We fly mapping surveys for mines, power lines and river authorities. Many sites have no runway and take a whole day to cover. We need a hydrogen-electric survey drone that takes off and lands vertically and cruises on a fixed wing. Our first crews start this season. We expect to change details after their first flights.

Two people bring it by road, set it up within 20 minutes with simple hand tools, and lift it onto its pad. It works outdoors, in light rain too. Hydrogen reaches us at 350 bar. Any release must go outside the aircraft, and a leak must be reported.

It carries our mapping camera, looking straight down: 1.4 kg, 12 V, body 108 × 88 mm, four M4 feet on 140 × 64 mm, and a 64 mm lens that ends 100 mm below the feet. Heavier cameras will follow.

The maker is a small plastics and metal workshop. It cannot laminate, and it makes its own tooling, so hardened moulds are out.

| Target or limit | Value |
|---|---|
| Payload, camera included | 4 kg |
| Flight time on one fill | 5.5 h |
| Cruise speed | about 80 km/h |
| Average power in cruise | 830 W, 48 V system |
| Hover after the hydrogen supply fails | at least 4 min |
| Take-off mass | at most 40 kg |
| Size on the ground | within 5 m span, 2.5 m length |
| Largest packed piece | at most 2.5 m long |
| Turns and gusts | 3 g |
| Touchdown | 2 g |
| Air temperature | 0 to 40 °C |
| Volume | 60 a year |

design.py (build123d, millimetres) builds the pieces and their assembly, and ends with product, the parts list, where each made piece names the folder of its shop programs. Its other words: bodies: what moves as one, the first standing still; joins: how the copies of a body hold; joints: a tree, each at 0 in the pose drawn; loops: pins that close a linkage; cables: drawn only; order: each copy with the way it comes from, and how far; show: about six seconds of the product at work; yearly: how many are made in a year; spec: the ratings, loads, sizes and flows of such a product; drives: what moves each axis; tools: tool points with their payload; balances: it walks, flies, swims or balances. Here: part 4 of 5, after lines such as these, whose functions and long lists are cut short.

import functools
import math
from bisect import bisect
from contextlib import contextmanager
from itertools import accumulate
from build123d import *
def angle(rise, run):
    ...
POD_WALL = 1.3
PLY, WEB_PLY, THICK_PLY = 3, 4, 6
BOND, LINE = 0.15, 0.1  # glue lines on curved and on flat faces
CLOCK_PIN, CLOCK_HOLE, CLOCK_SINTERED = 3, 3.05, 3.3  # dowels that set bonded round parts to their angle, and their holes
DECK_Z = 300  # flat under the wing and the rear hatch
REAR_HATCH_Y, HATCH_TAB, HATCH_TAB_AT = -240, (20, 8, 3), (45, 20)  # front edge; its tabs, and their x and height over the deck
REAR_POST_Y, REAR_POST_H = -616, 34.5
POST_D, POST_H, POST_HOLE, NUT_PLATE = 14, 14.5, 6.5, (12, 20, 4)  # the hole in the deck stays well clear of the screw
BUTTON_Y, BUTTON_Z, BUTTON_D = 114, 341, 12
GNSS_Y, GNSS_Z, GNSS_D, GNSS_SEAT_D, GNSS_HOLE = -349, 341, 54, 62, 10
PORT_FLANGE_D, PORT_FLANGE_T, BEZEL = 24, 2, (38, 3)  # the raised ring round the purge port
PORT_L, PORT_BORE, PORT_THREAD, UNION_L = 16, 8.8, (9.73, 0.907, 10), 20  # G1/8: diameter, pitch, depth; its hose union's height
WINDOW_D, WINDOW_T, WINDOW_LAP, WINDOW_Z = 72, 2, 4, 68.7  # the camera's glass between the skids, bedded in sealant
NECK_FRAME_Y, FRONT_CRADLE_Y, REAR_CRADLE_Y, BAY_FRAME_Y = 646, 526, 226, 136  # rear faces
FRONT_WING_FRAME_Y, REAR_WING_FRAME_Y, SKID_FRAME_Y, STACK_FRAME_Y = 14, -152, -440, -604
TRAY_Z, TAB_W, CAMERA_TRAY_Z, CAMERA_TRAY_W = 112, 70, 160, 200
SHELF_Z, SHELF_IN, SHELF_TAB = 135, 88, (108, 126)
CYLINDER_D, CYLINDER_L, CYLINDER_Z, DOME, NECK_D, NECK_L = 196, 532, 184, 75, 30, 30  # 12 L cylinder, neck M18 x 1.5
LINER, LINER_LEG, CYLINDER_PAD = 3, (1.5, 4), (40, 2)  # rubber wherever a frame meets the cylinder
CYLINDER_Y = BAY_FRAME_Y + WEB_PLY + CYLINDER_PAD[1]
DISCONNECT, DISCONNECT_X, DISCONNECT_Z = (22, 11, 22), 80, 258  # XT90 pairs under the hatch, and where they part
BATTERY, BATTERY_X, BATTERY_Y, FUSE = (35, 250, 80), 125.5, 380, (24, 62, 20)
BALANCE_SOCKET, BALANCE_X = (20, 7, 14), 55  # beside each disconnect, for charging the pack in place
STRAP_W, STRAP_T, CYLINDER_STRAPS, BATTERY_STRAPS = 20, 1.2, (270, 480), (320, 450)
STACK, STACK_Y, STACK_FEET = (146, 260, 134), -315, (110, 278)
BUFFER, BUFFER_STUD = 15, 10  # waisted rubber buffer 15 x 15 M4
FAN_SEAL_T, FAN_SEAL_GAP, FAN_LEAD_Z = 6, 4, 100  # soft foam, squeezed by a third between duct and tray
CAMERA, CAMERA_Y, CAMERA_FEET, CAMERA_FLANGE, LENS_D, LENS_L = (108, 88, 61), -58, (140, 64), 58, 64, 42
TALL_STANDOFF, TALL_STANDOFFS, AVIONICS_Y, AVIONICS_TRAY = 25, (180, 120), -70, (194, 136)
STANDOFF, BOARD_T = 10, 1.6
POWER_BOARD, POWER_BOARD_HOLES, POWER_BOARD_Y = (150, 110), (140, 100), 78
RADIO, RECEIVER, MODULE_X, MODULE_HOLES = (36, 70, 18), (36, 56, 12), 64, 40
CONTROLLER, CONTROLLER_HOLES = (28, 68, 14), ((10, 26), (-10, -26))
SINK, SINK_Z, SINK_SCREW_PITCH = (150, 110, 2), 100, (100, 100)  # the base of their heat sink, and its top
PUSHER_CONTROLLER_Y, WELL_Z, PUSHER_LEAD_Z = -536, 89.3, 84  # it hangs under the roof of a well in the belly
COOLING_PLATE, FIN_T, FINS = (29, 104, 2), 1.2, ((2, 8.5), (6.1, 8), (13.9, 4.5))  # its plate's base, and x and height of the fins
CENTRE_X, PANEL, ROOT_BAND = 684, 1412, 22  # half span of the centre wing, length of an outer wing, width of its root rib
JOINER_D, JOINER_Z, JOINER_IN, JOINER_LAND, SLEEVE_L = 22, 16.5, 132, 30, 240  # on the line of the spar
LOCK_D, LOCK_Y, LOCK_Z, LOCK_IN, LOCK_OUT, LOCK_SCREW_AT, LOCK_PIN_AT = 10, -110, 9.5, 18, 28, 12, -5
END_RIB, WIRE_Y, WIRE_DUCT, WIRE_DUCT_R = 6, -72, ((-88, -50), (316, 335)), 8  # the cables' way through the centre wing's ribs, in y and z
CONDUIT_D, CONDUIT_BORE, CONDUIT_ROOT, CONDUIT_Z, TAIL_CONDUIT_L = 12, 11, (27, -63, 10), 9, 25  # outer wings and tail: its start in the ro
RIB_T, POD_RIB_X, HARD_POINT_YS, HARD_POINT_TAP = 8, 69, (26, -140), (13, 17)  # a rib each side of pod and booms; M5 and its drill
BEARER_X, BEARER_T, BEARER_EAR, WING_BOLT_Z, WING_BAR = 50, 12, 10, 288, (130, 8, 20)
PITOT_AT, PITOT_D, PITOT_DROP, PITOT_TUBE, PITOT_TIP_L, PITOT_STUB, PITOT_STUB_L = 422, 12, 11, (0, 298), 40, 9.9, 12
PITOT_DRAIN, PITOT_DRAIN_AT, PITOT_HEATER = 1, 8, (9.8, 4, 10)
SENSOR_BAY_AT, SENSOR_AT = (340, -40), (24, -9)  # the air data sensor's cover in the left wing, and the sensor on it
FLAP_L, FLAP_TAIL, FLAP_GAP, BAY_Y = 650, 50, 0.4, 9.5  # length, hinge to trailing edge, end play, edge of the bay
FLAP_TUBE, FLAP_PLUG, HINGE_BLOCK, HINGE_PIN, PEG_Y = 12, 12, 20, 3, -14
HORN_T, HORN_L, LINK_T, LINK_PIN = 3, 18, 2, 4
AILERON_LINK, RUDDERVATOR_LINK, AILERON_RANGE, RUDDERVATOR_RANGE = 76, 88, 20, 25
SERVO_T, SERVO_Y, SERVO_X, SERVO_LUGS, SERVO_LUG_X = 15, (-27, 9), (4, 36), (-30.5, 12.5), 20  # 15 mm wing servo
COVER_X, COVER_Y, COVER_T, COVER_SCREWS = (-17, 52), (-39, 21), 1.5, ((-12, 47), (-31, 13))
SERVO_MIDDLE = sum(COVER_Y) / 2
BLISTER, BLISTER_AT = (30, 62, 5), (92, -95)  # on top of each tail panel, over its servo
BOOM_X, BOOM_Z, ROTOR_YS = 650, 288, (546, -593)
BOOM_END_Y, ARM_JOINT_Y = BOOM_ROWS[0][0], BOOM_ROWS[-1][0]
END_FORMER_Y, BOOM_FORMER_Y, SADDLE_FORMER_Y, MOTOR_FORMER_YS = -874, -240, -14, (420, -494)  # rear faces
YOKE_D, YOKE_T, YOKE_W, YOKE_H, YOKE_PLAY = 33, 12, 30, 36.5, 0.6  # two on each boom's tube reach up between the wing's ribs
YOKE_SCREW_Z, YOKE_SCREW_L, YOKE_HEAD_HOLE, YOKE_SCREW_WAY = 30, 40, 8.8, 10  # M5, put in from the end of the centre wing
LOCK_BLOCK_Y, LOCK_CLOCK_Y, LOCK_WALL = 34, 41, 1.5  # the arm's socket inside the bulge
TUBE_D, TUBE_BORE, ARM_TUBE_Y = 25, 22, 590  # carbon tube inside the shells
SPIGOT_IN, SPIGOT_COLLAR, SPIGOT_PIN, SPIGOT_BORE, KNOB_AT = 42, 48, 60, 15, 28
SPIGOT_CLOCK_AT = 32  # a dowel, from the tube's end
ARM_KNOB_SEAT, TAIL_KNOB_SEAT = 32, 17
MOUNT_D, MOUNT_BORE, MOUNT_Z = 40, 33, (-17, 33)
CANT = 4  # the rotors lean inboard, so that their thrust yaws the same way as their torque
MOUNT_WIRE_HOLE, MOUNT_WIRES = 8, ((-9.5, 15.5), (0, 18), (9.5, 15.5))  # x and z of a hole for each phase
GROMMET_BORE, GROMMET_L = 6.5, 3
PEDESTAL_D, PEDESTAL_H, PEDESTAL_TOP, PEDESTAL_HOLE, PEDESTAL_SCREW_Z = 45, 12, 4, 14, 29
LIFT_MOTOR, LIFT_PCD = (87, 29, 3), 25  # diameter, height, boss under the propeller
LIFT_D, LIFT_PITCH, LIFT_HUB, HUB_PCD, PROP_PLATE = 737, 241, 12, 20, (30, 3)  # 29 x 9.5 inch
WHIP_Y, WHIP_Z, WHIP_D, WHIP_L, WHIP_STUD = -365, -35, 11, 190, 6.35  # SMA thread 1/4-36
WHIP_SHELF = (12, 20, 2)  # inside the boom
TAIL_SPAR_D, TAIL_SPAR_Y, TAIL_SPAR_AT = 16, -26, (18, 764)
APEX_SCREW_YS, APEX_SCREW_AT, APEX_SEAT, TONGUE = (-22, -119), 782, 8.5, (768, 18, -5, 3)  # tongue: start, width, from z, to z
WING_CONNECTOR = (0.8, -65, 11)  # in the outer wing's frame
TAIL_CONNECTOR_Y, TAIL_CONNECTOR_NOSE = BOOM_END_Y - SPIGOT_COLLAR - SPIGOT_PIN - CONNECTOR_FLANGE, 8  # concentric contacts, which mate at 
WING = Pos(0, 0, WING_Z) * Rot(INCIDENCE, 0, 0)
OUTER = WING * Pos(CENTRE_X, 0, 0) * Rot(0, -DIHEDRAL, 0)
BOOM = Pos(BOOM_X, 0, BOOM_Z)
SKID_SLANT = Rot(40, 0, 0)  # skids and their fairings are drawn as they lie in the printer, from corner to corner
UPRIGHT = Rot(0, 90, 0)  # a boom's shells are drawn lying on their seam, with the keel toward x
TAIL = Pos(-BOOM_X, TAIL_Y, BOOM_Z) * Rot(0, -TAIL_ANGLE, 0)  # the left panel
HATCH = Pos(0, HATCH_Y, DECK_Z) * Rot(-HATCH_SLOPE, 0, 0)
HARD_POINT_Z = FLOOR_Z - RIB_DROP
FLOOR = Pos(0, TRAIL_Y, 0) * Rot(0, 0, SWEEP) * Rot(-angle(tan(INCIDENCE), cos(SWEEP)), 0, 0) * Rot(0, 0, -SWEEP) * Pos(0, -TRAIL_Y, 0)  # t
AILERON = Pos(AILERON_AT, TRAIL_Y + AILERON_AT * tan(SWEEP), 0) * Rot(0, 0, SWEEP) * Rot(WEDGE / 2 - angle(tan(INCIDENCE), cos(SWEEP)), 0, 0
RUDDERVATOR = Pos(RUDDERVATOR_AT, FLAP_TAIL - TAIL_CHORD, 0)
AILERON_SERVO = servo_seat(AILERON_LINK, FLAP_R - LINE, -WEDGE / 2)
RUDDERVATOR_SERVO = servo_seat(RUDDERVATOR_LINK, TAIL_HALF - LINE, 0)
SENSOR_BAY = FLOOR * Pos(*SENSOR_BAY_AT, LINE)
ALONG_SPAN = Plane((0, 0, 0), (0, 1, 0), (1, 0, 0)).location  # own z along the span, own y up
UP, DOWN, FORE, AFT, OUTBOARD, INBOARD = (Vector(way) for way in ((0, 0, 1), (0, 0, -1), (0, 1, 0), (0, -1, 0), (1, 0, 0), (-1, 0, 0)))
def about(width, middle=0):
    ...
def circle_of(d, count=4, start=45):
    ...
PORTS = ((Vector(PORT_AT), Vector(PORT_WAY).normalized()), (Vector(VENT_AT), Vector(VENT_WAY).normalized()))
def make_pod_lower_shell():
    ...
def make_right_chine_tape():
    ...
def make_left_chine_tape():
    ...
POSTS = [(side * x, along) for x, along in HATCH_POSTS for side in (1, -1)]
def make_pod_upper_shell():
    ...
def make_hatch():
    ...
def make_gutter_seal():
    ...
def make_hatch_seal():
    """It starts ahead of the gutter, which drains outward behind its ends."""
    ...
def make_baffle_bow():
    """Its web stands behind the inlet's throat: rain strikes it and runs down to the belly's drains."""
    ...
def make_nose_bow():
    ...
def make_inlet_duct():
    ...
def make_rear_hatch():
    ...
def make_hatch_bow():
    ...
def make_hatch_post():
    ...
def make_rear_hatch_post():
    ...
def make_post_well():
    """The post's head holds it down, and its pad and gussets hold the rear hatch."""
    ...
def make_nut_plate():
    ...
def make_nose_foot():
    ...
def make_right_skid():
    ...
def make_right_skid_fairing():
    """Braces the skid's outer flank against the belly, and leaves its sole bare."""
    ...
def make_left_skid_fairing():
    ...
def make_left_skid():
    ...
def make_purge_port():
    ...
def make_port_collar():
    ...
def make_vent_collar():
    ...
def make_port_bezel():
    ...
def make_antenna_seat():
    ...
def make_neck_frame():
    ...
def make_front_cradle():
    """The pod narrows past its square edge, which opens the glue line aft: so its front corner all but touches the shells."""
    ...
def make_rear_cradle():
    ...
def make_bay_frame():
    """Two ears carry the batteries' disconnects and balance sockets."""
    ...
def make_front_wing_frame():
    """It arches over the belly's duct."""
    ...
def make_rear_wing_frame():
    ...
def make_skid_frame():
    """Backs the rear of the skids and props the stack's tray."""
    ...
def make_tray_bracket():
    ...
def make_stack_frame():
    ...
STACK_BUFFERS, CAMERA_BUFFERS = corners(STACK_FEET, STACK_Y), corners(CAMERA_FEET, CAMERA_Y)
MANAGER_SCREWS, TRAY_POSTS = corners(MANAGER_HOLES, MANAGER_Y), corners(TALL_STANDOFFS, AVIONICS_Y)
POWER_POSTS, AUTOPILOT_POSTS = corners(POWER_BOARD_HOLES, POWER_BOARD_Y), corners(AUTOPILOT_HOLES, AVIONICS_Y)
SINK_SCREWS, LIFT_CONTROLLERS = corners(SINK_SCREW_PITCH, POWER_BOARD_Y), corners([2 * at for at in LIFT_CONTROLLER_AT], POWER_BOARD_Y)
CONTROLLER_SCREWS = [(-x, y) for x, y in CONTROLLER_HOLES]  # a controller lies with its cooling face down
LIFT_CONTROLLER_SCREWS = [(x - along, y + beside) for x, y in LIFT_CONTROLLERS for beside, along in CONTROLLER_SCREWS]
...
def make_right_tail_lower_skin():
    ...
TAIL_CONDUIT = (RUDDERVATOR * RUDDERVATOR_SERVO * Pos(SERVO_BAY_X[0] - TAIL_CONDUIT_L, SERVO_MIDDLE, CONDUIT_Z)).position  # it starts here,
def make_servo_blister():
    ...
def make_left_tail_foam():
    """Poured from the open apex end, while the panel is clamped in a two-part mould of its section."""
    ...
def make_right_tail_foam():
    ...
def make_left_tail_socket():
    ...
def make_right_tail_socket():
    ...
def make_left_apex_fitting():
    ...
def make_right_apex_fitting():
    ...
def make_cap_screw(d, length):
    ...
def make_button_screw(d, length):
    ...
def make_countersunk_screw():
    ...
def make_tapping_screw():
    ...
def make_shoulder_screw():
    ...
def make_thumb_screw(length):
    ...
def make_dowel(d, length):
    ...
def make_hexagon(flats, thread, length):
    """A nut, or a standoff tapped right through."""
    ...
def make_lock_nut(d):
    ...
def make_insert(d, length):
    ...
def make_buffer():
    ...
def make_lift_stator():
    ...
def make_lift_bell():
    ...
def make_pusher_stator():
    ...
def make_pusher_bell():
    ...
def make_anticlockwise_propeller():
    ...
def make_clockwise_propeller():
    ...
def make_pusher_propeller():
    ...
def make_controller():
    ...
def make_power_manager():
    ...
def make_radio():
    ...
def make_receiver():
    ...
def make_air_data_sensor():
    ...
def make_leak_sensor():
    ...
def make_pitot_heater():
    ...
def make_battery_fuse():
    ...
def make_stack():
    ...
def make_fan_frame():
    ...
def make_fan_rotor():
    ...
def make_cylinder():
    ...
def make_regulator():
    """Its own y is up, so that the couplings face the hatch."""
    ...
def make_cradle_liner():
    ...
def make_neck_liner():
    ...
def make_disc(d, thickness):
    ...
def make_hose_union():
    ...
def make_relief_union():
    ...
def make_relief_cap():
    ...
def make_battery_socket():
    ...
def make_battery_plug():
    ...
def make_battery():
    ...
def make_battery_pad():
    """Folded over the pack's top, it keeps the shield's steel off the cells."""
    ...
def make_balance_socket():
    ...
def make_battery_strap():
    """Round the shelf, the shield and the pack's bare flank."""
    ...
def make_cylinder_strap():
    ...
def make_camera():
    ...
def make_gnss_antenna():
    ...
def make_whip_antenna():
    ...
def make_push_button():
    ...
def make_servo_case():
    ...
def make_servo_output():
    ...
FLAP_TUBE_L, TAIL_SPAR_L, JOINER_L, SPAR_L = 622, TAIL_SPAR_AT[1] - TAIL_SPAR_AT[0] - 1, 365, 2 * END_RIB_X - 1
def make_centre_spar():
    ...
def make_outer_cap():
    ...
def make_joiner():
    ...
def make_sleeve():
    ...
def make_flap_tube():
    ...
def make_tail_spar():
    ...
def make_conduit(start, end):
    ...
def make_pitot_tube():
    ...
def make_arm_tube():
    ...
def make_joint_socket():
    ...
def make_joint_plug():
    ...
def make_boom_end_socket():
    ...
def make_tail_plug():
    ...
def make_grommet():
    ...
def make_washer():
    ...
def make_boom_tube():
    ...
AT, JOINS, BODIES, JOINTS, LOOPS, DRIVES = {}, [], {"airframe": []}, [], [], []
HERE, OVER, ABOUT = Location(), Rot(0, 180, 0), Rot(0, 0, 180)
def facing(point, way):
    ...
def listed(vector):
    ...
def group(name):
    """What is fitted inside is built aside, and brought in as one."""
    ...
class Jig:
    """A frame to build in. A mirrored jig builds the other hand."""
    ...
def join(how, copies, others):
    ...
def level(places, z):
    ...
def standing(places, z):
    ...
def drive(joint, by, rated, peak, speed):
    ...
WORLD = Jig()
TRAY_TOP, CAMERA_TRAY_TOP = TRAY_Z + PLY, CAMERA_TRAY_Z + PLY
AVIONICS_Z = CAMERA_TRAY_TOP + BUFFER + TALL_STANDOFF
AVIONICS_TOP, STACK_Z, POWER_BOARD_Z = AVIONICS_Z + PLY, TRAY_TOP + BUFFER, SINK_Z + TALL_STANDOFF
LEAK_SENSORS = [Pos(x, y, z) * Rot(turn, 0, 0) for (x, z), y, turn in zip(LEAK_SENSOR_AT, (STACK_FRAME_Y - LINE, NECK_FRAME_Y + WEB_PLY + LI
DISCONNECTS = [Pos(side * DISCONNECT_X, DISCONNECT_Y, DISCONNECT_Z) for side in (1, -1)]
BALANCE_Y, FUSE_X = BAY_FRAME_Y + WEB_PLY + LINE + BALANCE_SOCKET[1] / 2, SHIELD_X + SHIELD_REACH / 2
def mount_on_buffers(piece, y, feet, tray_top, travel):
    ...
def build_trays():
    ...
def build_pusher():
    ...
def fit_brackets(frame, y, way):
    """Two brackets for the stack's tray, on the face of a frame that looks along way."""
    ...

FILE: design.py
def build_pod():
    camera, fuel_cell = build_trays()
    pusher, pusher_frame = build_pusher()
    with group("stack bulkhead") as bulkhead:
        stack_frame = WORLD.fit("Stack frame")
        WORLD.fit("Leak sensor", LEAK_SENSORS[0], AFT, 30, [stack_frame])
        fit_brackets(stack_frame, BRACKET_YS[2], FORE)
    with group("skid bulkhead") as floor:
        skid_frame = WORLD.fit("Skid frame")
        fit_brackets(skid_frame, BRACKET_YS[1], FORE)
    with group("pod frames") as frames:
        WORLD.bring(camera)
        front = WORLD.fit("Front wing frame", HERE, FORE, 30, ["Camera tray-1"])
        rear = WORLD.fit("Rear wing frame", HERE, AFT, 30, ["Camera tray-1"])
        WORLD.fit("Bolt bar", Pos(0, FRONT_WING_FRAME_Y - WING_BAR[1] / 2, WING_BOLT_Z), UP, 40, [front])
        bar = WORLD.fit("Dowel bar", Pos(0, REAR_WING_FRAME_Y - WING_BAR[1] / 2, WING_BOLT_Z), UP, 40, [rear])
        dowels = [facing((side * BEARER_X, REAR_WING_FRAME_Y - WING_BAR[1], WING_BOLT_Z), FORE) for side in (1, -1)]
        join("press", WORLD.fit("Wing dowel", dowels, AFT, 40), [bar])
        fit_brackets(rear, BRACKET_YS[0], AFT)
    with group("bay bulkhead") as bay_set:
        bay = WORLD.fit("Bay frame")
        WORLD.fit("Battery socket", DISCONNECTS, FORE, 30, [bay])
        WORLD.fit("Balance socket", [Pos(x, BALANCE_Y, DISCONNECT_Z) for x in about(2 * BALANCE_X)], FORE, 30, [bay])
        WORLD.fit("Cylinder pad", facing((0, BAY_FRAME_Y + WEB_PLY, CYLINDER_Z), FORE), FORE, 30, [bay])
    with group("cylinder cradle") as cradle:
        cradles = [WORLD.fit("Rear cradle")]
        shelves = WORLD.fit("Battery shelf", [Pos(0, 0, SHELF_Z + PLY / 2) * turn for turn in (HERE, OVER)], FORE, 30, cradles)
        cradles.append(WORLD.fit("Front cradle", HERE, FORE, 30, shelves))
        for y, edge in zip((REAR_CRADLE_Y, FRONT_CRADLE_Y), cradles):
            WORLD.fit("Cradle liner", Pos(0, y, 0), UP, 160, [edge])
    with group("neck bulkhead") as nose:
        neck = WORLD.fit("Neck frame")
        WORLD.fit("Neck liner", Pos(0, NECK_FRAME_Y, 0), UP, 80, [neck])
        WORLD.fit("Leak sensor", LEAK_SENSORS[1], FORE, 30, [neck])
    with group("inlet set") as belly:
        inlet = WORLD.fit("Belly duct")
        join("press", WORLD.screw("Cradle insert", level(SINK_SCREWS, SINK_SEAT_Z), UP), [inlet])
    station = WORLD * Pos(0, PUSHER_CONTROLLER_Y, WELL_Z)
    with group("controller seat") as controller_seat:
        well = WORLD.fit("Controller well")
        join("press", station.screw("Cradle insert", level(CONTROLLER_SCREWS, 0), DOWN, 40), [well])
    with group("pod top") as top:
        upper, sill = WORLD.fit("Pod upper shell"), WORLD * HATCH
        sill.fit("Nut plate", standing(POSTS, -POD_WALL - LINE - NUT_PLATE[2]), DOWN, 160, [upper])
        WORLD.fit("Nut plate", Pos(0, REAR_POST_Y, DECK_Z - POD_WALL - LINE - NUT_PLATE[2]), DOWN, 160, [upper])
    lower = WORLD.fit("Pod lower shell")
    WORLD.fit("Nose foot", HERE, DOWN, 120, [lower])
    for hand in ("Right", "Left"):
        side = Jig(HERE, hand == "Left")
        skid = side.fit(hand + " skid", SKID_SLANT.inverse(), DOWN, 120, [lower])
        side.fit(hand + " skid fairing", SKID_SLANT.inverse(), (OUTBOARD + DOWN).normalized(), 120, [lower, skid])
    WORLD.fit("Camera window", Pos(0, CAMERA_Y, WINDOW_Z), UP, 150, [lower])
    WORLD.bring(belly, UP, 150)
    duct = WORLD.fit("Fan duct", HERE, UP, 150, [lower])
    WORLD.fit("Fan seal", Pos(0, STACK_Y, TRAY_Z - FAN_SEAL_GAP), UP, 120, [duct])
    WORLD.bring(controller_seat, UP, 150)
    for piece, fitting, (at, way) in zip(("Port collar", "Vent collar"), ("Hose union, thread sealant", "Relief union, thread sealant"), PORTS):
        inward = [listed(way * -30), [0, 0, 120]]
        seat = WORLD.fit(piece, HERE, glue=[lower], path=inward)
        port = WORLD.fit("Purge port", facing(at, way), way, 60, [seat])
        WORLD.fit(fitting, facing(at - way * PORT_L, -way), path=inward)
    join("press", [WORLD.fit("Relief cap", facing(at + way * PORT_FLANGE_T, way), way, 30)], [port])
    WORLD.fit("Port bezel", HERE, PORTS[0][1], 30, [lower])
    for bulkheads in (frames, bay_set, floor, bulkhead):
        WORLD.bring(bulkheads, UP, 200)
    WORLD.bring(cradle, UP, 300)
    WORLD.bring(nose, UP, 300)
    WORLD.bring(pusher, UP, 300)
    WORLD.bring(top, UP, 250)
    for hand in ("Right", "Left"):
        WORLD.fit(hand + " chine tape", glue=[lower, upper], in_place="threaded")
    join("glue", [lower, upper], [front, rear, bay, neck, stack_frame, pusher_frame, *cradles])
    join("glue", [lower], [upper, inlet, well, skid_frame])
    station.fit("Motor controller", OVER, DOWN, 40)
    station.fit("Cooling plate", Pos(0, 0, -CONTROLLER[2]), DOWN, 30)
    station.screw("Controller screw, thread lock", level(CONTROLLER_SCREWS, -CONTROLLER[2] - COOLING_PLATE[2]), DOWN, 40)
    WORLD.bring(fuel_cell, UP, 260)
    WORLD.screw("Tray screw, thread lock", level(BRACKETS, TRAY_TOP), UP, 200)
    return shelves


def load_wing_bay():
    """Controllers, power board, camera and avionics go in from above, before the wing."""
    top = SINK_Z + CONTROLLER[2]
    with group("controller deck") as controllers:
        WORLD.fit("Heat sink", Pos(0, POWER_BOARD_Y, SINK_Z))
        WORLD.fit("Motor controller", [at * Rot(0, 0, 90) * OVER for at in standing(LIFT_CONTROLLERS, top)], UP, 30)
        WORLD.screw("Controller screw, thread lock", level(LIFT_CONTROLLER_SCREWS, SINK_SEAT_Z), DOWN, 50)
        WORLD.screw("Controller nut", level(LIFT_CONTROLLER_SCREWS, top), UP)
        WORLD.fit("Power standoff", standing(POWER_POSTS, SINK_Z), UP, 30)
        WORLD.screw("Board screw, thread lock", level(POWER_POSTS, SINK_SEAT_Z), DOWN)
    WORLD.bring(controllers, UP, 260)
    WORLD.screw("Board screw, thread lock", level(SINK_SCREWS, SINK_Z), UP, 220)
    WORLD.fit("Power board", Pos(0, POWER_BOARD_Y, POWER_BOARD_Z), UP, 200)
    WORLD.screw("Board screw, thread lock", level(POWER_POSTS, POWER_BOARD_Z + BOARD_T), UP, 200)
    mount_on_buffers("Mapping camera", CAMERA_Y, CAMERA_BUFFERS, CAMERA_TRAY_TOP, 260)
    with group("avionics deck") as avionics:
        WORLD.fit("Avionics tray", Pos(0, 0, AVIONICS_Z))
        WORLD.fit("Board standoff", standing(AUTOPILOT_POSTS, AVIONICS_TOP), UP, 20)
        WORLD.screw("Board screw, thread lock", level(AUTOPILOT_POSTS, AVIONICS_Z), DOWN)
        WORLD.fit("Autopilot board", Pos(0, AVIONICS_Y, AVIONICS_TOP + STANDOFF), UP, 40)
        WORLD.screw("Board screw, thread lock", level(AUTOPILOT_POSTS, AVIONICS_TOP + STANDOFF + BOARD_T), UP)
        WORLD.fit("Telemetry radio", Pos(-MODULE_X, AVIONICS_Y, AVIONICS_TOP), UP, 40)
        WORLD.fit("GNSS receiver", Pos(MODULE_X, AVIONICS_Y, AVIONICS_TOP), UP, 40)
        WORLD.screw("Module screw, thread lock", level(MODULE_SCREWS, AVIONICS_Z), DOWN)
    WORLD.bring(avionics, path=[[0, 0, 20], [0, 5, 0], [0, 0, 120]])
    WORLD.screw("Tray screw, thread lock", level(TRAY_POSTS, AVIONICS_TOP), UP, 120)


def close_rear_hatch():
    with group("rear hatch cover") as cover:
        hatch = WORLD.fit("Rear hatch")
        WORLD.fit("Hatch bow", HERE, DOWN, 50, [hatch])
        well = WORLD.fit("Post well", HERE, DOWN, 50, [hatch])
        WORLD.fit("Rear hatch post", Pos(0, REAR_POST_Y, DECK_Z), UP, 50, [well])
        seat = WORLD.fit("Antenna seat", HERE, UP, 20, [hatch])
        WORLD.fit("GNSS antenna", Pos(0, GNSS_Y, GNSS_Z + LINE), UP, 30, [seat])
    WORLD.bring(cover, path=[[0, -HATCH_TAB[1] - 2, 0], [0, 0, 60]])
    WORLD.screw("Rear hatch screw, thread lock patch", [(0, REAR_POST_Y, DECK_Z + REAR_POST_H)], UP, 60)


def load_pod(shelves):
    """Batteries and cylinder go in through the hatch."""
    for side, shelf in zip((1, -1), shelves):
        seat = WORLD * Pos(side * BATTERY_X, BATTERY_Y, SHELF_Z + PLY) * (HERE if side > 0 else ABOUT)
        with group(("right" if side > 0 else "left") + " battery pack") as pack:
            shield = seat.fit("Battery shield")
            felt = seat.fit("Battery pad", HERE, OUTBOARD, 50, [shield])
            battery = seat.fit("Battery", HERE, OUTBOARD, 50, [felt])
            seat.fit("Battery fuse", Pos(FUSE_X, 0, SHIELD_TOP + LINE), UP, 30, [shield])
        seat.bring(pack, path=[[-side * 60, 0, 0], [0, 0, 260]])
        join("tie", seat.fit("Battery strap", [Pos(0, side * (y - BATTERY_Y), 0) for y in BATTERY_STRAPS], in_place="tied"), [battery, shield, shelf])
    axis = WORLD * Pos(0, CYLINDER_Y, CYLINDER_Z) * Rot(-90, 0, 0)
    with group("hydrogen store") as store:
        cylinder = axis.fit("Hydrogen cylinder")
        axis.fit("Pressure regulator", Pos(0, 0, CYLINDER_L) * ABOUT, UP, 40)
    WORLD.bring(store, path=[[0, 0, 120], [0, 10, 0], [0, 0, 180]])
    join("tie", WORLD.fit("Cylinder strap", [Pos(0, y, CYLINDER_Z) for y in CYLINDER_STRAPS], in_place="tied"), [cylinder, *shelves])
    WORLD.fit("Battery plug", DISCONNECTS, path=[[0, 0, 14], [0, 15, 0], [0, 0, 80]])
    sill = WORLD * HATCH
    sill.fit("Hatch seal", HERE, UP, 100, ["Pod upper shell-1"])
    with group("hatch cover") as cover:
        hatch = sill.fit("Hatch")
        sill.fit("Inlet duct", HERE, DOWN, 60, [hatch])
        for piece, posts in (("Baffle bow", POSTS[:2]), ("Nose bow", POSTS[2:])):
            sill.fit("Hatch post", standing(posts, 0), UP, 60, [sill.fit(piece, HERE, DOWN, 60, [hatch])])
    sill.bring(cover, UP, 120)
    sill.screw("Hatch screw, thread lock patch", level(POSTS, POST_H), UP, 100)


def build_centre_wing():
    wing = WORLD * WING
    with group("front fairing set") as fairing_set:
        fairing = WORLD.fit("Front fairing")
        (WORLD * HATCH).fit("Gutter seal", HERE, UP, 60, [fairing])
        WORLD.fit("Arming button", Pos(0, BUTTON_Y, BUTTON_Z), UP, 30)
        WORLD.fit("Button nut", Pos(0, BUTTON_Y, BUTTON_Z - 5 - 2), DOWN, 50)
    with group("centre wing") as centre:
        spar, ribs, ends = wing.fit("Centre spar"), [], []
        for k, x in enumerate(RIB_XS):
            ribs.append(WORLD.fit(("Wing rib", "Inner boom rib", "Outer boom rib")[k // 2], Pos(x, 0, 0), OUTBOARD if x > 0 else INBOARD, CENTRE_X + 20 - abs(x), [spar]))
        for side, piece, rib in ((1, "Right end rib", ribs[-2]), (-1, "Left end rib", ribs[-1])):
            end, panel = Jig(WING, side < 0).fit(piece, HERE, OUTBOARD, 160, [spar, rib]), Jig(OUTER, side < 0)
            panel.fit("Wing joiner", Pos(LINE - JOINER_IN, 0, JOINER_Z) * ALONG_SPAN, OUTBOARD, 170, [end])
            pin = panel.fit("Lock pin", Pos(0, LOCK_Y, LOCK_Z) * ALONG_SPAN, OUTBOARD, 260, [end])
            panel.fit("Lock dowel", Pos(LOCK_PIN_AT, LOCK_Y, LOCK_Z - 8), UP, 40, [pin, end])
            ends.append(end)
        lower = wing.fit("Centre wing lower skin", HERE, DOWN, 60, [*ribs, *ends])
        for piece, span in zip(("Pod tunnel", *["Wing tunnel"] * 2, *["Boom tunnel"] * 2), TUNNEL_SPANS):
            WORLD.fit(piece, Pos(sum(span) / 2, 0, 0), UP, 60, [lower, *(ribs[RIB_XS.index(x)] for x in span)])
        upper = wing.fit("Centre wing upper skin", HERE, UP, 60, [lower, *ribs, *ends])
        WORLD.fit("Centre wing foam", glue=[lower, upper, spar], in_place="poured")
        for side, end in zip((1, -1), ends):  # each with its leads on it, which are drawn through the tunnels
            Jig(OUTER, side < 0).fit("Joint socket", Pos(*WING_CONNECTOR) * ALONG_SPAN, OUTBOARD, 260, [end])
        WORLD.bring(fairing_set, FORE, 200)
        join("glue", [fairing], [upper])
        WORLD.fit("Rear fairing", HERE, AFT, 200, [upper])
        WORLD.fit("Wing bearer", [Pos(0, y, HARD_POINT_Z) for y in HARD_POINT_YS], DOWN, 40)
        WORLD.screw("Hard point screw, thread lock", [(side * POD_RIB_X, y, HARD_POINT_Z - BEARER_EAR) for side in (1, -1) for y in HARD_POINT_YS], DOWN, 50)
    WORLD.bring(centre, path=[[0, 12, 0], [0, 0, 120]])
    WORLD.fit("Wing bolt, thread lock patch", [facing((side * BEARER_X, HARD_POINT_YS[0] + BEARER_T / 2, WING_BOLT_Z), FORE) for side in (1, -1)], path=[[0, 140, 0], [0, 0, 120]])


def build_flap(name, hinge):
    """A control surface with its hinge blocks, ready to lay in the lower skin."""
    start, pin = HORN_T + BOND, 30
    middle = start + FLAP_SKIN_L / 2
    with group(name + " set") as flap:
        spar = hinge.fit("Control surface tube", Pos(middle - FLAP_TUBE_L / 2, 0, 0) * ALONG_SPAN)
        plugs = [hinge.fit("Control surface plug", place, way, 30, [spar], OVER) for place, way in ((Pos(start, 0, 0), INBOARD), (Pos(FLAP_L, 0, 0) * OVER, OUTBOARD))]
        skins = [hinge.fit("Control surface skin", Pos(middle, 0, 0) * turn, way, 30, [spar, *plugs]) for turn, way in ((OVER, DOWN), (HERE, UP))]
        join("glue", skins[:1], skins[1:])
        horn = hinge.fit("Control horn", Pos(HORN_T / 2, 0, 0), INBOARD, 20, plugs[:1])
        pins = [hinge.fit("Horn peg", Pos(0, PEG_Y, 0) * ALONG_SPAN, INBOARD, 20, [horn, plugs[0]]),
                hinge.fit("Hinge pin", Pos(-FLAP_PLUG, 0, 0) * ALONG_SPAN, INBOARD, 40, [horn, plugs[0]]),
                hinge.fit("Hinge pin", Pos(FLAP_L + FLAP_PLUG - pin, 0, 0) * ALONG_SPAN, OUTBOARD, 40, plugs[1:])]
        reach = FLAP_GAP + HINGE_BLOCK / 2
        blocks = [hinge.fit("Hinge block", place, way, 30, other_hand=OVER) for place, way in ((Pos(-reach, 0, 0), INBOARD), (Pos(FLAP_L + reach, 0, 0) * OVER, OUTBOARD))]
    BODIES[name] = [spar, *plugs, *skins, horn, *pins]
    return flap, blocks


def lay_flap(name, jig, hinge, lower):
    """Lays the surface and the web that closes its bay in the lower skin."""
    flap, blocks = build_flap(name, hinge)
    jig.bring(flap, UP, 70)
    join("glue", blocks, [lower])
    web = jig.fit("Bay web", jig.frame.inverse() * hinge.frame * Pos(FLAP_L / 2, BAY_Y + LINE + PLY / 2, 0), UP, 60, [lower, *blocks])
    return [*blocks, web]


def lay_conduit(name, jig, bay, way, runs, lower, root):
    """Boxes and conduit are bonded together aside, laid on the lower skin, and slid into the root's bore."""
    with group(name + " conduit set") as ducts:
        boxes = [bay.fit("Servo frame", Pos(0, SERVO_MIDDLE, 0), other_hand=ABOUT)]
        for k, (piece, start) in enumerate(runs):
            if k:
                boxes.append(jig.fit("Sensor box", SENSOR_BAY, -way, 20, [conduit]))
            conduit = jig.fit(piece, facing(start, way), -way, 20, boxes[-1:])
    jig.bring(ducts, path=[listed(jig.way(way * 6)), listed(jig.way(UP * 60))])
    join("glue", boxes, [lower])
    join("glue", [conduit], [root])


def fit_servo(name, hinge, seat, link, swing, torque):
    """Servo, cover and link: arm and horn are equal and parallel, so the surface follows the servo degree for degree."""
    bay = hinge * seat
    _, y, z = (seat * Pos(0, 0, SERVO_T / 2)).position
    with group(name + " servo set") as servo:
        bay.fit("Servo cover B" if hinge.mirror else "Servo cover A")
        case = bay.put("Servo case", Pos(0, 0, SERVO_T / 2) * Rot(0, -90, 0))
        output = hinge.put("Servo output", Plane((HORN_T / 2, y, z), AFT, INBOARD).location)
        bay.bring([case, output], UP, 40)
        bay.screw("Servo screw", [(SERVO_LUG_X, lug, SERVO_T / 2 + 1) for lug in SERVO_LUGS], UP)
    bay.bring(servo, DOWN, 40)
    bay.screw("Servo screw", level(COVER_SCREW_AT, -COVER_T), DOWN, 40)
    rod_at = Pos(-0.2 - LINK_T / 2, 0, -HORN_L) * Rot(angle(z, y), 0, 0)
    BODIES[name + " link"] = [hinge.fit(link, rod_at, DOWN, 30)]
    pins = hinge.fit("Link screw, thread lock", [facing((0, 0, -HORN_L), INBOARD), facing((0, y, z - HORN_L), INBOARD)], path=[listed(hinge.way(way)) for way in (INBOARD * 8, DOWN * 30)])
    BODIES[name].append(pins[0])
    BODIES[name + " servo arm"] = [output, pins[1]]
    hinge.hinge(name, "airframe", name, (0, 0, 0), OUTBOARD, range=[-swing, swing])
    hinge.hinge(name + " servo", "airframe", name + " servo arm", (0, y, z), OUTBOARD)
    hinge.hinge(name + " link", name, name + " link", (0, 0, -HORN_L), OUTBOARD)
    LOOPS.append({"between": [name + " link", name + " servo arm"], "at": listed(hinge.point(0, y, z - HORN_L)), "axis": listed(hinge.way(OUTBOARD))})
    drive(name, [case, output], torque, 2 * torque, 400)


PITOT = FLOOR * Pos(PITOT_AT, 0, 0)
AIR_DATA = SENSOR_BAY * Pos(*SENSOR_AT, LINE) * Rot(0, 0, -90)


def build_outer_wing(hand):
    wing, name = Jig(OUTER, hand == "Left"), hand.lower() + " aileron"
    hinge = wing * AILERON
    with group(hand.lower() + " outer wing") as panel:
        lower = wing.fit(hand + " wing lower skin")
        floor = wing.fit("Outer spar cap", LOWER_CAP, UP, 30, [lower])
        root = wing.fit(hand + " root rib", HERE, UP, 60, [lower, floor])
        web = wing.fit("Outer spar web", HERE, UP, 50, [floor, root], ABOUT)
        wing.fit("Joiner sleeve", Pos(2.5, 0, JOINER_Z) * ALONG_SPAN, INBOARD, SLEEVE_L + 20, [root])
        top = wing.fit("Outer spar cap", UPPER_CAP, UP, 30, [web, root])
        inside = lay_flap(name, wing, hinge, lower)
        runs = [(piece, on_conduit(CONDUIT_RUNS[piece][0])) for piece in (("Outer conduit", "Inner conduit") if wing.mirror else ("Wing conduit",))]
        lay_conduit(name, wing, hinge * AILERON_SERVO, CONDUIT_WAY, runs, lower, root)
        if wing.mirror:
            mount = (wing * PITOT).fit("Pitot mount", HERE, DOWN, 40, [floor, lower])
        upper = wing.fit(hand + " wing upper skin", HERE, UP, 60, [lower, root, top, *inside])
        wing.fit(hand + " wing foam", glue=[lower, upper, web], in_place="poured")
        wing.fit(hand + " winglet", HERE, OUTBOARD, 30, [lower, upper])
        wing.fit("Joint plug", Pos(*WING_CONNECTOR) * ALONG_SPAN, INBOARD, 30, [root])  # with its leads on it, which are drawn through the conduit
        fit_servo(name, hinge, AILERON_SERVO, "Aileron link", AILERON_RANGE, 1.5)
        if wing.mirror:
            probe, bay = wing * PITOT, wing * SENSOR_BAY
            with group("air data set") as air_data:
                cover = bay.fit("Sensor cover")
                wing.fit("Air data sensor", AIR_DATA, UP, 20, [cover])
            bay.bring(air_data, DOWN, 40)
            bay.screw("Servo screw", level(COVER_SCREW_AT, -COVER_T), DOWN, 40)
            stem = probe.fit("Pitot tube", facing((0, PITOT_TUBE[0], -PITOT_DROP), FORE), FORE, 120, [mount])
            mouth = probe * Pos(0, PITOT_TUBE[1], -PITOT_DROP) * Rot(-90, 0, 0)
            with group("pitot head") as head:
                tip = mouth.fit("Pitot tip")
                mouth.fit("Pitot heater", Pos(0, 0, -PITOT_STUB_L - LINE - PITOT_HEATER[2]), DOWN, 20, [tip])
            probe.bring(head, FORE, 40)
            join("glue", [tip], [stem])
    wing.bring(panel, OUTBOARD, JOINER_L - JOINER_IN + 20)
    wing.fit("Wing lock screw, thread lock patch", LOCK_SCREW, DOWN, 40)


LIFT_BASE = MOUNT_Z[1] + PEDESTAL_TOP
LIFT_SEAT = LIFT_BASE + sum(LIFT_MOTOR[1:])


def rotor_axis(side, y):
    return Jig(Pos(side * BOOM_X, y, BOOM_Z) * Rot(0, -side * CANT, 0))


def clock(jig, point, way, piece, length, into):
    """A dowel that is driven in against way until its end lies at the point."""
    jig.fit(piece, facing(Vector(point) - way * length, way), way, 40, [into])


def thread_on_mount(boom, side, spar, rotor_y, way, travel):
    """A motor's mount slides onto the boom's tube."""
    axis = rotor_axis(side, rotor_y)
    mount = axis.fit("Motor mount", HERE if side > 0 else ABOUT, way, travel, [spar])
    clock(boom, (side * (MOUNT_D / 2 - LINE), rotor_y, 0), OUTBOARD * side, "Clocking dowel", 12, mount)
    wall = lambda x: math.sqrt(((MOUNT_D + MOUNT_BORE) / 4) ** 2 - x * x) - GROMMET_L / 2
    axis.fit("Grommet", [facing(Vector(x, 0, z) - way * wall(x), -way) for x, z in MOUNT_WIRES], -way, 15, [mount])
    return mount


def fit_lift_rotor(name, axis, anticlockwise):
    with group(name + " motor") as unit:
        axis.fit("Motor pedestal")
        motor = [axis.put(piece, Pos(0, 0, LIFT_BASE)) for piece in ("Lift motor stator", "Lift motor rotor")]
        axis.bring(motor, UP, 30)
        axis.screw("Lift motor screw, thread lock", level(circle_of(LIFT_PCD), MOUNT_Z[1]), DOWN)
    axis.bring(unit, UP, 30)
    for x, y in circle_of(PEDESTAL_D):
        axis.screw("Pedestal screw, thread lock", [(x, y, PEDESTAL_SCREW_Z)], Vector(x, y, 0).normalized(), 60)
    blades = axis.fit("Anticlockwise lift propeller" if anticlockwise else "Clockwise lift propeller", Pos(0, 0, LIFT_SEAT), UP, 30)
    plate = axis.fit("Propeller plate", Pos(0, 0, LIFT_SEAT + LIFT_HUB), UP, 30)
    screws = axis.screw("Propeller screw, thread lock", level(circle_of(HUB_PCD), LIFT_SEAT + LIFT_HUB + PROP_PLATE[1]), UP)
    BODIES[name] = [motor[1], blades, plate, *screws]
    axis.hinge(name, "airframe", name, (0, 0, LIFT_BASE), UP if anticlockwise else DOWN)
    drive(name, motor, 3, 5.5, 5200 * 6)


TAIL_CONNECTOR = Pos(0, TAIL_CONNECTOR_Y, 0) * Rot(90, 0, 0)


def build_boom(hand, side):
    """Everything inside is bonded on the tube, and the leads are laid; then the two sides close round it."""
    boom, name, out = Jig(Pos(side * BOOM_X, 0, BOOM_Z)), hand.lower(), OUTBOARD * side
    at, dowel = lambda y: Pos(0, y, 0), lambda y, piece: clock(boom, (YOKE_D / 2 - LINE, y, 0), OUTBOARD, "Spigot dowel", 8, piece)
    if side < 0:
        with group("whip set") as whip:
            seat = boom.fit("Whip seat", at(WHIP_SEAT_Y))
            boom.fit("Whip antenna", facing((0, WHIP_Y, WHIP_Z), DOWN), DOWN, 20)
            boom.fit("Antenna nut", Pos(0, WHIP_Y, WHIP_Z + WHIP_SHELF[2]), UP, 70)
    with group(name + " boom") as tail_boom:
        spar = boom.fit("Boom tube", at(BOOM_END_Y) * Rot(-90, 0, 0))
        dowel(HARD_POINT_YS[1], boom.fit("Boom yoke", at(HARD_POINT_YS[1]), FORE, 270, [spar]))
        formers = [boom.fit("Saddle former", at(SADDLE_FORMER_Y), FORE, 140, [spar])]
        dowel(HARD_POINT_YS[0], boom.fit("Boom yoke", at(HARD_POINT_YS[0]), FORE, 100, [spar]))
        lock = boom.fit("Lock block", HERE, FORE, 90, [spar])
        dowel(LOCK_CLOCK_Y, lock)
        boom.fit("Grommet", Pos(0, WIRE_Y, TUBE_BORE / 2 - 1), UP, 30, [spar])
        boom.fit("Joint socket", ARM_CONNECTOR, FORE, 30, [lock])
        formers.append(boom.fit("Boom former", at(BOOM_FORMER_Y), AFT, 740, [spar]))
        if side < 0:
            boom.bring(whip, AFT, 620)
            join("glue", [seat], [spar])
            formers.append(seat)
        formers.append(boom.fit("Motor former", at(MOTOR_FORMER_YS[1]), AFT, 500, [spar]))
        mount = thread_on_mount(boom, side, spar, ROTOR_YS[1], AFT, 420)
        formers.append(boom.fit("End former", at(END_FORMER_Y), AFT, 110, [spar]))
        spigot = boom.fit("Boom spigot", at(BOOM_END_Y) * Rot(90, 0, 0), AFT, 60, [spar])
        clock(boom, (0, BOOM_END_Y + SPIGOT_CLOCK_AT, TUBE_D / 2 - LINE), UP, "Spigot dowel", 8, spigot)
        boom.fit("Boom end socket", TAIL_CONNECTOR, AFT, 30, [spigot])
        inner = boom.fit(hand + " boom inner shell", UPRIGHT, -out, 60, [lock, mount, *formers])
        boom.fit(hand + " boom outer shell", UPRIGHT, out, 60, [inner, lock, *formers])
        fit_lift_rotor(f"rear {name} rotor", rotor_axis(side, ROTOR_YS[1]), side > 0)
    boom.bring(tail_boom, DOWN, 130)
    boom.screw("Yoke screw, thread lock patch", [(side * YOKE_W / 2, y, YOKE_SCREW_Z) for y in HARD_POINT_YS], out, 80)
    with group(name + " arm") as arm:
        spar = boom.fit("Arm tube", at(ARM_JOINT_Y) * Rot(-90, 0, 0))
        spigot = boom.fit("Boom spigot", Plane((0, ARM_JOINT_Y, 0), DOWN * side, AFT).location, AFT, 60, [spar])
        formers = [boom.fit("Arm former", at(ARM_JOINT_Y), FORE, 450, [spar]), boom.fit("Motor former", at(MOTOR_FORMER_YS[0]), FORE, 190, [spar])]
        clock(boom, (side * (TUBE_D / 2 - LINE), ARM_JOINT_Y + SPIGOT_CLOCK_AT, 0), out, "Spigot dowel", 8, spigot)
        boom.fit("Joint plug", ARM_CONNECTOR, AFT, 140, formers[:1])
        mount = thread_on_mount(boom, side, spar, ROTOR_YS[0], FORE, 90)
        inboard, outboard = ("Arm left shell", "Arm right shell")[::side]
        boom.fit(outboard, UPRIGHT, out, 60, [boom.fit(inboard, UPRIGHT, -out, 60, [mount, *formers]), *formers])
        fit_lift_rotor(f"front {name} rotor", rotor_axis(side, ROTOR_YS[0]), side < 0)
    boom.bring(arm, FORE, 130)
    boom.screw("Arm thumb screw, thread lock patch", [(side * ARM_KNOB_SEAT, ARM_KNOB_Y, 0)], out, 50)

def build_tail_panel(hand):
    tail, name = Jig(TAIL, hand == "Right"), hand.lower() + " ruddervator"
    hinge, middle = tail * RUDDERVATOR, Pos(TAIL_MIDDLE, 0, 0)
    with group(hand.lower() + " tail panel") as panel:
        spar = tail.fit("Tail spar", Pos(TAIL_SPAR_AT[0] + 0.5, TAIL_SPAR_Y, 0) * ALONG_SPAN)
        socket = tail.fit(hand + " tail socket", HERE, INBOARD, 40, [spar])
        lower = tail.fit(hand + " tail lower skin", middle, DOWN, 40, [socket])
        inside = lay_flap(name, tail, hinge, lower)
        lay_conduit(name, tail, hinge * RUDDERVATOR_SERVO, OUTBOARD, [("Tail conduit", TAIL_CONDUIT)], lower, socket)
        upper = tail.fit("Tail upper skin", middle, UP, 40, [lower, socket, *inside])
        tail.fit(hand + " tail foam", glue=[lower, upper, spar], in_place="poured")
        tail.fit("Servo blister", Pos(BLISTER_AT[0], 0, 0), UP, 20, [upper])
        Jig(BOOM, not tail.mirror).fit("Tail plug", TAIL_CONNECTOR, FORE, 140, [socket])
        apex = tail.fit(hand + " apex fitting", HERE, OUTBOARD, 40, [spar, lower, upper])
        fit_servo(name, hinge, RUDDERVATOR_SERVO, "Ruddervator link", RUDDERVATOR_RANGE, 1.5)
        if tail.mirror:
            join("press", Jig(TAIL).screw("Threaded insert", [(APEX_SCREW_AT, y, TONGUE[3]) for y in APEX_SCREW_YS], UP, 60), [apex])
    return panel


def build_tail():
    left, right, jig = build_tail_panel("Left"), build_tail_panel("Right"), Jig(TAIL)
    with group("tail") as tail:
        jig.bring(left)
        jig.bring(right, OUTBOARD, 80)
        jig.screw("Apex screw, thread lock patch", [(APEX_SCREW_AT, y, APEX_SEAT) for y in APEX_SCREW_YS], UP, 40)
    WORLD.bring(tail, AFT, 140)
    WORLD.screw("Tail thumb screw, thread lock patch", [(side * BOOM_X, BOOM_END_Y - KNOB_AT, BOOM_Z + TAIL_KNOB_SEAT) for side in (1, -1)], UP, 40)


SHELVES = build_pod()
load_wing_bay()
build_centre_wing()
load_pod(SHELVES)
close_rear_hatch()
build_boom("Right", 1)
build_boom("Left", -1)
build_outer_wing("Right")
build_outer_wing("Left")
build_tail()


def copies(name, piece):
    return [place * piece for place in AT[name]]


if __name__ == "__main__":
    assembly = Compound(children=[
        *copies("Pod lower shell", make_pod_lower_shell()),  # Pod lower shell
        *copies("Pod upper shell", make_pod_upper_shell()),  # Pod upper shell
        *copies("Hatch", make_hatch()),  # Hatch
        *copies("Rear hatch", make_rear_hatch()),  # Rear hatch
        *copies("Centre wing lower skin", make_centre_lower_skin()),  # Centre wing lower skin
        *copies("Centre wing upper skin", make_centre_upper_skin()),  # Centre wing upper skin
        *copies("Right wing lower skin", make_right_lower_skin()),  # Right wing lower skin
        *copies("Right wing upper skin", make_right_upper_skin()),  # Right wing upper skin
        *copies("Left wing lower skin", make_left_lower_skin()),  # Left wing lower skin
        *copies("Left wing upper skin", make_left_upper_skin()),  # Left wing upper skin
        *copies("Control surface skin", make_flap_skin()),  # Control surface skin
        *copies("Arm right shell", make_arm_right_shell()),  # Arm right shell
        *copies("Arm left shell", make_arm_left_shell()),  # Arm left shell
        *copies("Right boom outer shell", make_right_boom_outer_shell()),  # Right boom outer shell
        *copies("Right boom inner shell", make_right_boom_inner_shell()),  # Right boom inner shell
        *copies("Left boom outer shell", make_left_boom_outer_shell()),  # Left boom outer shell
        *copies("Left boom inner shell", make_left_boom_inner_shell()),  # Left boom inner shell
        *copies("Left tail lower skin", make_left_tail_lower_skin()),  # Left tail lower skin
        *copies("Right tail lower skin", make_right_tail_lower_skin()),  # Right tail lower skin
        *copies("Tail upper skin", make_tail_upper_skin()),  # Tail upper skin
        *copies("Neck frame", make_neck_frame()),  # Neck frame
        *copies("Front cradle", make_front_cradle()),  # Front cradle
        *copies("Rear cradle", make_rear_cradle()),  # Rear cradle
        *copies("Bay frame", make_bay_frame()),  # Bay frame
        *copies("Front wing frame", make_front_wing_frame()),  # Front wing frame
        *copies("Rear wing frame", make_rear_wing_frame()),  # Rear wing frame
        *copies("Skid frame", make_skid_frame()),  # Skid frame
        *copies("Stack frame", make_stack_frame()),  # Stack frame
        *copies("Battery shelf", make_battery_shelf()),  # Battery shelf
        *copies("Camera tray", make_camera_tray()),  # Camera tray
        *copies("Avionics tray", make_avionics_tray()),  # Avionics tray
        *copies("Stack tray", make_stack_tray()),  # Stack tray
        *copies("Outer spar web", make_outer_spar_web()),  # Outer spar web
        *copies("Bay web", make_bay_web()),  # Bay web
        *copies("Arm former", make_arm_former()),  # Arm former
        *copies("Boom former", make_boom_former()),  # Boom former
        *copies("Motor former", make_motor_former()),  # Motor former
        *copies("Saddle former", make_saddle_former()),  # Saddle former
        *copies("End former", make_end_former()),  # End former
        *copies("Pusher frame", make_pusher_frame()),  # Pusher frame
        *copies("Right end rib", make_right_end_rib()),  # Right end rib
        *copies("Left end rib", make_left_end_rib()),  # Left end rib
        *copies("Control surface plug", make_flap_plug()),  # Control surface plug
        *copies("Hinge block", make_hinge_block()),  # Hinge block
        *copies("Servo frame", make_servo_frame()),  # Servo frame
        *copies("Whip seat", make_whip_seat()),  # Whip seat
        *copies("Tray bracket", make_tray_bracket()),  # Tray bracket
        *copies("Hatch bow", make_hatch_bow()),  # Hatch bow
        *copies("Port collar", make_port_collar()),  # Port collar
        *copies("Vent collar", make_vent_collar()),  # Vent collar
        *copies("Port bezel", make_port_bezel()),  # Port bezel
        *copies("Baffle bow", make_baffle_bow()),  # Baffle bow
        *copies("Nose bow", make_nose_bow()),  # Nose bow
        *copies("Belly duct", make_belly_duct()),  # Belly duct
        *copies("Post well", make_post_well()),  # Post well
        *copies("Fan duct", make_fan_duct()),  # Fan duct
        *copies("Controller well", make_controller_well()),  # Controller well
        *copies("Sensor box", make_sensor_box()),  # Sensor box
        *copies("Pod tunnel", make_pod_tunnel()),  # Pod tunnel
        *copies("Wing tunnel", make_wing_tunnel()),  # Wing tunnel
        *copies("Boom tunnel", make_boom_tunnel()),  # Boom tunnel
        *copies("Inlet duct", make_inlet_duct()),  # Inlet duct
        *copies("Antenna seat", make_antenna_seat()),  # Antenna seat
        *copies("Front fairing", make_front_fairing()),  # Front fairing
        *copies("Rear fairing", make_rear_fairing()),  # Rear fairing
        *copies("Right root rib", make_right_root_rib()),  # Right root rib
        *copies("Left root rib", make_left_root_rib()),  # Left root rib
        *copies("Right winglet", make_right_winglet()),  # Right winglet
        *copies("Left winglet", make_left_winglet()),  # Left winglet
        *copies("Pitot mount", make_pitot_mount()),  # Pitot mount
        *copies("Servo cover A", make_servo_cover_a()),  # Servo cover A
        *copies("Servo cover B", make_servo_cover_b()),  # Servo cover B
        *copies("Servo blister", make_servo_blister()),  # Servo blister
        *copies("Lock block", make_lock_block()),  # Lock block
        *copies("Left tail socket", make_left_tail_socket()),  # Left tail socket
        *copies("Right tail socket", make_right_tail_socket()),  # Right tail socket
        *copies("Left apex fitting", make_left_apex_fitting()),  # Left apex fitting
        *copies("Right apex fitting", make_right_apex_fitting()),  # Right apex fitting
        *copies("Nose foot", make_nose_foot()),  # Nose foot
        *copies("Right skid", make_right_skid()),  # Right skid
        *copies("Left skid", make_left_skid()),  # Left skid
        *copies("Right skid fairing", make_right_skid_fairing()),  # Right skid fairing
        *copies("Left skid fairing", make_left_skid_fairing()),  # Left skid fairing
        *copies("Hatch post", make_hatch_post()),  # Hatch post
        *copies("Rear hatch post", make_rear_hatch_post()),  # Rear hatch post
        *copies("Nut plate", make_nut_plate()),  # Nut plate
        *copies("Bolt bar", make_bolt_bar()),  # Bolt bar
        *copies("Dowel bar", make_dowel_bar()),  # Dowel bar
        *copies("Wing rib", make_wing_rib()),  # Wing rib
        *copies("Inner boom rib", make_inner_boom_rib()),  # Inner boom rib
        *copies("Outer boom rib", make_outer_boom_rib()),  # Outer boom rib
        *copies("Boom yoke", make_boom_yoke()),  # Boom yoke
        *copies("Wing bearer", make_wing_bearer()),  # Wing bearer
        *copies("Lock pin", make_lock_pin()),  # Lock pin
        *copies("Pitot tip", make_pitot_tip()),  # Pitot tip
        *copies("Control horn", make_horn()),  # Control horn
        *copies("Aileron link", make_aileron_link()),  # Aileron link
        *copies("Ruddervator link", make_ruddervator_link()),  # Ruddervator link
        *copies("Boom spigot", make_boom_spigot()),  # Boom spigot
        *copies("Firewall", make_firewall()),  # Firewall
        *copies("Propeller plate", make_propeller_plate()),  # Propeller plate
        *copies("Motor mount", make_motor_mount()),  # Motor mount
        *copies("Motor pedestal", make_motor_pedestal()),  # Motor pedestal
        *copies("Spinner nut, thread lock", make_spinner_nut()),  # Spinner nut, thread lock
        *copies("Purge port", make_purge_port()),  # Purge port
        *copies("Sensor cover", make_sensor_cover()),  # Sensor cover
        *copies("Cooling plate", make_cooling_plate()),  # Cooling plate
        *copies("Heat sink", make_heat_sink()),  # Heat sink
        *copies("Battery shield", make_battery_shield()),  # Battery shield
        *copies("Stack seal", make_stack_seal()),  # Stack seal
        *copies("Fan seal", make_fan_seal()),  # Fan seal
        *copies("Power board", make_power_board()),  # Power board
        *copies("Autopilot board", make_autopilot_board()),  # Autopilot board
        *copies("Centre spar", make_centre_spar()),  # Centre spar
        *copies("Outer spar cap", make_outer_cap()),  # Outer spar cap
        *copies("Wing joiner", make_joiner()),  # Wing joiner
        *copies("Joiner sleeve", make_sleeve()),  # Joiner sleeve
        *copies("Control surface tube", make_flap_tube()),  # Control surface tube
        *copies("Tail spar", make_tail_spar()),  # Tail spar
        *copies("Wing conduit", make_conduit(*CONDUIT_RUNS["Wing conduit"])),  # Wing conduit
        *copies("Inner conduit", make_conduit(*CONDUIT_RUNS["Inner conduit"])),  # Inner conduit
        *copies("Outer conduit", make_conduit(*CONDUIT_RUNS["Outer conduit"])),  # Outer conduit
        *copies("Tail conduit", make_conduit(0, TAIL_CONDUIT_L)),  # Tail conduit
        *copies("Pitot tube", make_pitot_tube()),  # Pitot tube
        *copies("Arm tube", make_arm_tube()),  # Arm tube
        *copies("Boom tube", make_boom_tube()),  # Boom tube
        *copies("Centre wing foam", make_centre_foam()),  # Centre wing foam
        *copies("Right wing foam", make_right_wing_foam()),  # Right wing foam
        *copies("Left wing foam", make_left_wing_foam()),  # Left wing foam
        *copies("Left tail foam", make_left_tail_foam()),  # Left tail foam
        *copies("Right tail foam", make_right_tail_foam()),  # Right tail foam
        *copies("Lift motor stator", make_lift_stator()),  # Lift motor stator
        *copies("Lift motor rotor", make_lift_bell()),  # Lift motor rotor
        *copies("Pusher motor stator", make_pusher_stator()),  # Pusher motor stator
        *copies("Pusher motor rotor", make_pusher_bell()),  # Pusher motor rotor
        *copies("Anticlockwise lift propeller", make_anticlockwise_propeller()),  # Anticlockwise lift propeller
        *copies("Clockwise lift propeller", make_clockwise_propeller()),  # Clockwise lift propeller
        *copies("Pusher propeller", make_pusher_propeller()),  # Pusher propeller
        *copies("Motor controller", make_controller()),  # Motor controller
        *copies("Servo case", make_servo_case()),  # Servo case
        *copies("Servo output", make_servo_output()),  # Servo output
        *copies("Fuel cell stack", make_stack()),  # Fuel cell stack
        *copies("Power manager", make_power_manager()),  # Power manager
        *copies("Hydrogen cylinder", make_cylinder()),  # Hydrogen cylinder
        *copies("Pressure regulator", make_regulator()),  # Pressure regulator
        *copies("Fan frame", make_fan_frame()),  # Fan frame
        *copies("Fan rotor", make_fan_rotor()),  # Fan rotor
        *copies("Battery", make_battery()),  # Battery
        *copies("Battery pad", make_battery_pad()),  # Battery pad
        *copies("Balance socket", make_balance_socket()),  # Balance socket
        *copies("Battery fuse", make_battery_fuse()),  # Battery fuse
        *copies("Battery socket", make_battery_socket()),  # Battery socket
        *copies("Battery plug", make_battery_plug()),  # Battery plug
        *copies("Cradle liner", make_cradle_liner()),  # Cradle liner
        *copies("Neck liner", make_neck_liner()),  # Neck liner
        *copies("Right chine tape", make_right_chine_tape()),  # Right chine tape
        *copies("Left chine tape", make_left_chine_tape()),  # Left chine tape
        *copies("Cylinder pad", make_disc(*CYLINDER_PAD)),  # Cylinder pad
        *copies("Camera window", make_disc(WINDOW_D, WINDOW_T)),  # Camera window
        *copies("Hose union, thread sealant", make_hose_union()),  # Hose union, thread sealant
        *copies("Relief union, thread sealant", make_relief_union()),  # Relief union, thread sealant
        *copies("Relief cap", make_relief_cap()),  # Relief cap
        *copies("Hatch seal", make_hatch_seal()),  # Hatch seal
        *copies("Gutter seal", make_gutter_seal()),  # Gutter seal
        *copies("Leak sensor", make_leak_sensor()),  # Leak sensor
        *copies("Pitot heater", make_pitot_heater()),  # Pitot heater
        *copies("Battery strap", make_battery_strap()),  # Battery strap
        *copies("Cylinder strap", make_cylinder_strap()),  # Cylinder strap
        *copies("Mapping camera", make_camera()),  # Mapping camera
        *copies("Telemetry radio", make_radio()),  # Telemetry radio
        *copies("GNSS receiver", make_receiver()),  # GNSS receiver
        *copies("GNSS antenna", make_gnss_antenna()),  # GNSS antenna
        *copies("Whip antenna", make_whip_antenna()),  # Whip antenna
        *copies("Antenna nut", make_hexagon(8, WHIP_STUD, 2)),  # Antenna nut
        *copies("Air data sensor", make_air_data_sensor()),  # Air data sensor
        *copies("Arming button", make_push_button()),  # Arming button
        *copies("Button nut", make_hexagon(14, BUTTON_D, 2)),  # Button nut
        *copies("Joint socket", make_joint_socket()),  # Joint socket
        *copies("Joint plug", make_joint_plug()),  # Joint plug
        *copies("Boom end socket", make_boom_end_socket()),  # Boom end socket
        *copies("Tail plug", make_tail_plug()),  # Tail plug
        *copies("Grommet", make_grommet()),  # Grommet
        *copies("Rubber buffer", make_buffer()),  # Rubber buffer
        *copies("Gel buffer", make_buffer()),  # Gel buffer
        *copies("Board standoff", make_hexagon(5.5, 3, STANDOFF)),  # Board standoff
        *copies("Power standoff", make_hexagon(5.5, 3, TALL_STANDOFF)),  # Power standoff
        *copies("Tray standoff", make_hexagon(7, 4, TALL_STANDOFF)),  # Tray standoff
        *copies("Arm thumb screw, thread lock patch", make_thumb_screw(25)),  # Arm thumb screw, thread lock patch
        *copies("Tail thumb screw, thread lock patch", make_thumb_screw(12)),  # Tail thumb screw, thread lock patch
        *copies("Link screw, thread lock", make_shoulder_screw()),  # Link screw, thread lock
        *copies("Board screw, thread lock", make_button_screw(3, 6)),  # Board screw, thread lock
        *copies("Pedestal screw, thread lock", make_button_screw(3, 6)),  # Pedestal screw, thread lock
        *copies("Module screw, thread lock", make_button_screw(3, 8)),  # Module screw, thread lock
        *copies("Buffer nut", make_lock_nut(4)),  # Buffer nut
        *copies("Controller screw, thread lock", make_button_screw(3, 20)),  # Controller screw, thread lock
        *copies("Controller nut", make_hexagon(5.5, 3, 2.4)),  # Controller nut
        *copies("Cradle insert", make_insert(3, 4)),  # Cradle insert
        *copies("Tray screw, thread lock", make_button_screw(4, 8)),  # Tray screw, thread lock
        *copies("Fan screw, thread lock", make_button_screw(4, 12)),  # Fan screw, thread lock
        *copies("Fan nut", make_hexagon(7, 4, 3.2)),  # Fan nut
        *copies("Apex screw, thread lock patch", make_button_screw(4, 12)),  # Apex screw, thread lock patch
        *copies("Hatch screw, thread lock patch", make_button_screw(4, 20)),  # Hatch screw, thread lock patch
        *copies("Rear hatch screw, thread lock patch", make_button_screw(4, 40)),  # Rear hatch screw, thread lock patch
        *copies("Wing bolt, thread lock patch", make_cap_screw(6, 25)),  # Wing bolt, thread lock patch
        *copies("Wing lock screw, thread lock patch", make_countersunk_screw()),  # Wing lock screw, thread lock patch
        *copies("Propeller screw, thread lock", make_cap_screw(3, 20)),  # Propeller screw, thread lock
        *copies("Firewall screw, thread lock", make_cap_screw(4, 8)),  # Firewall screw, thread lock
        *copies("Lift motor screw, thread lock", make_cap_screw(4, 10)),  # Lift motor screw, thread lock
        *copies("Hard point screw, thread lock", make_cap_screw(5, 20)),  # Hard point screw, thread lock
        *copies("Yoke screw, thread lock patch", make_cap_screw(5, YOKE_SCREW_L)),  # Yoke screw, thread lock patch
        *copies("Drive pin", make_dowel(3, 12)),  # Drive pin
        *copies("Servo screw", make_tapping_screw()),  # Servo screw
        *copies("Threaded insert", make_insert(4, 6)),  # Threaded insert
        *copies("Wing dowel", make_dowel(6, 24)),  # Wing dowel
        *copies("Hinge pin", make_dowel(3, 30)),  # Hinge pin
        *copies("Horn peg", make_dowel(3, 12)),  # Horn peg
        *copies("Clocking dowel", make_dowel(CLOCK_PIN, 12)),  # Clocking dowel
        *copies("Spigot dowel", make_dowel(CLOCK_PIN, 8)),  # Spigot dowel
        *copies("Lock dowel", make_dowel(CLOCK_PIN, 16)),  # Lock dowel
        *copies("Propeller washer", make_washer()),  # Propeller washer
    ])


# ---------------------------------------------------------------- what each piece is

def made(material, finish, *names):
    return {name: {"folder": name.split(",")[0].lower().replace(" ", "_"), "material": material, "finish": finish} for name in names}


def thread(male, d, pitch, start, end):
    return {"male": male, "d": d, "pitch": pitch, "from": listed(start), "to": listed(end)}


def tapped(d, pitch, places, start, end):
    return [thread(False, d, pitch, (x, y, start), (x, y, end)) for x, y in places]


def unit(name, material, finish, grams, threads=()):
    return {"bought": name, "material": material, "finish": finish, "grams": round(grams, 1), **({"threads": list(threads)} if threads else {})}


def carbon(name, area, length):
    return unit(f"carbon fibre {name}, {length} long", "carbon fibre", "black plastic", area * length * 1.55e-3)


def carbon_tube(d, bore, length, kind=""):
    return carbon(f"tube {d} x {bore}{kind}", math.pi / 4 * (d * d - bore * bore), length)


def poured(litres):
    return unit("two-part polyurethane pouring resin that foams rigid, 36 kg/m3 as set", "polyurethane resin", "cream plastic", 36 * litres)


ALUMINIUM, ANODISED, CENTRE = "aluminium 6061-T6", "black anodised aluminium", [(0, 0)]
LIFT_UNIT = "brushless outrunner motor 8 inch class 87 x 29, 120 rpm/V, 48 V, 2.9 kW peak, with Hall parking sensor"
PUSHER_UNIT = "brushless outrunner motor 88 x 48, 170 rpm/V, 48 V, 2 kW peak, with Hall sensors and a once-a-turn parking sensor"
SERVO_UNIT = "digital wing servo 15 mm, 24 V, 3 N m at 1.5 A stall, steel gearbox 300:1, magnetic encoder"
FAN_UNIT = "high-pressure axial fan 80 x 80 x 38, 9500 rpm, 12 V, 11 W, 156 m3/h free, 480 Pa shut"
DISCONNECT_UNIT = "XT90 anti-spark connector pair, 90 A, with pre-charge resistor"
BUFFER_STUDS = [thread(True, 4, 0.7, (0, 0, z), (0, 0, z + reach)) for z, reach in ((0, -BUFFER_STUD), (BUFFER, BUFFER_STUD))]
LIFT_PROPELLER = "carbon propeller 29 x 9.5 inch, two blades, "

PIECES = {
    **made("ASA", "white paint", "Pod lower shell", "Pod upper shell", "Hatch", "Rear hatch", "Centre wing lower skin", "Centre wing upper skin",
           "Right wing lower skin", "Right wing upper skin", "Left wing lower skin", "Left wing upper skin", "Control surface skin",
           "Arm right shell", "Arm left shell", "Right boom outer shell", "Right boom inner shell", "Left boom outer shell", "Left boom inner shell",
           "Left tail lower skin", "Right tail lower skin", "Tail upper skin"),
    **made("plywood", "birch", "Neck frame", "Front cradle", "Rear cradle", "Bay frame", "Front wing frame", "Rear wing frame", "Skid frame", "Stack frame",
           "Battery shelf", "Camera tray", "Avionics tray", "Stack tray", "Outer spar web", "Bay web", "Arm former", "Boom former", "Motor former", "Saddle former", "End former"),
    **made("PA12", "white plastic", "Pusher frame", "Right end rib", "Left end rib", "Control surface plug", "Hinge block", "Servo frame", "Whip seat",
           "Tray bracket", "Hatch bow", "Baffle bow", "Nose bow", "Port collar", "Vent collar", "Post well", "Fan duct", "Controller well", "Sensor box"),
    **made("ASA", "white plastic", "Pod tunnel", "Wing tunnel", "Boom tunnel"),
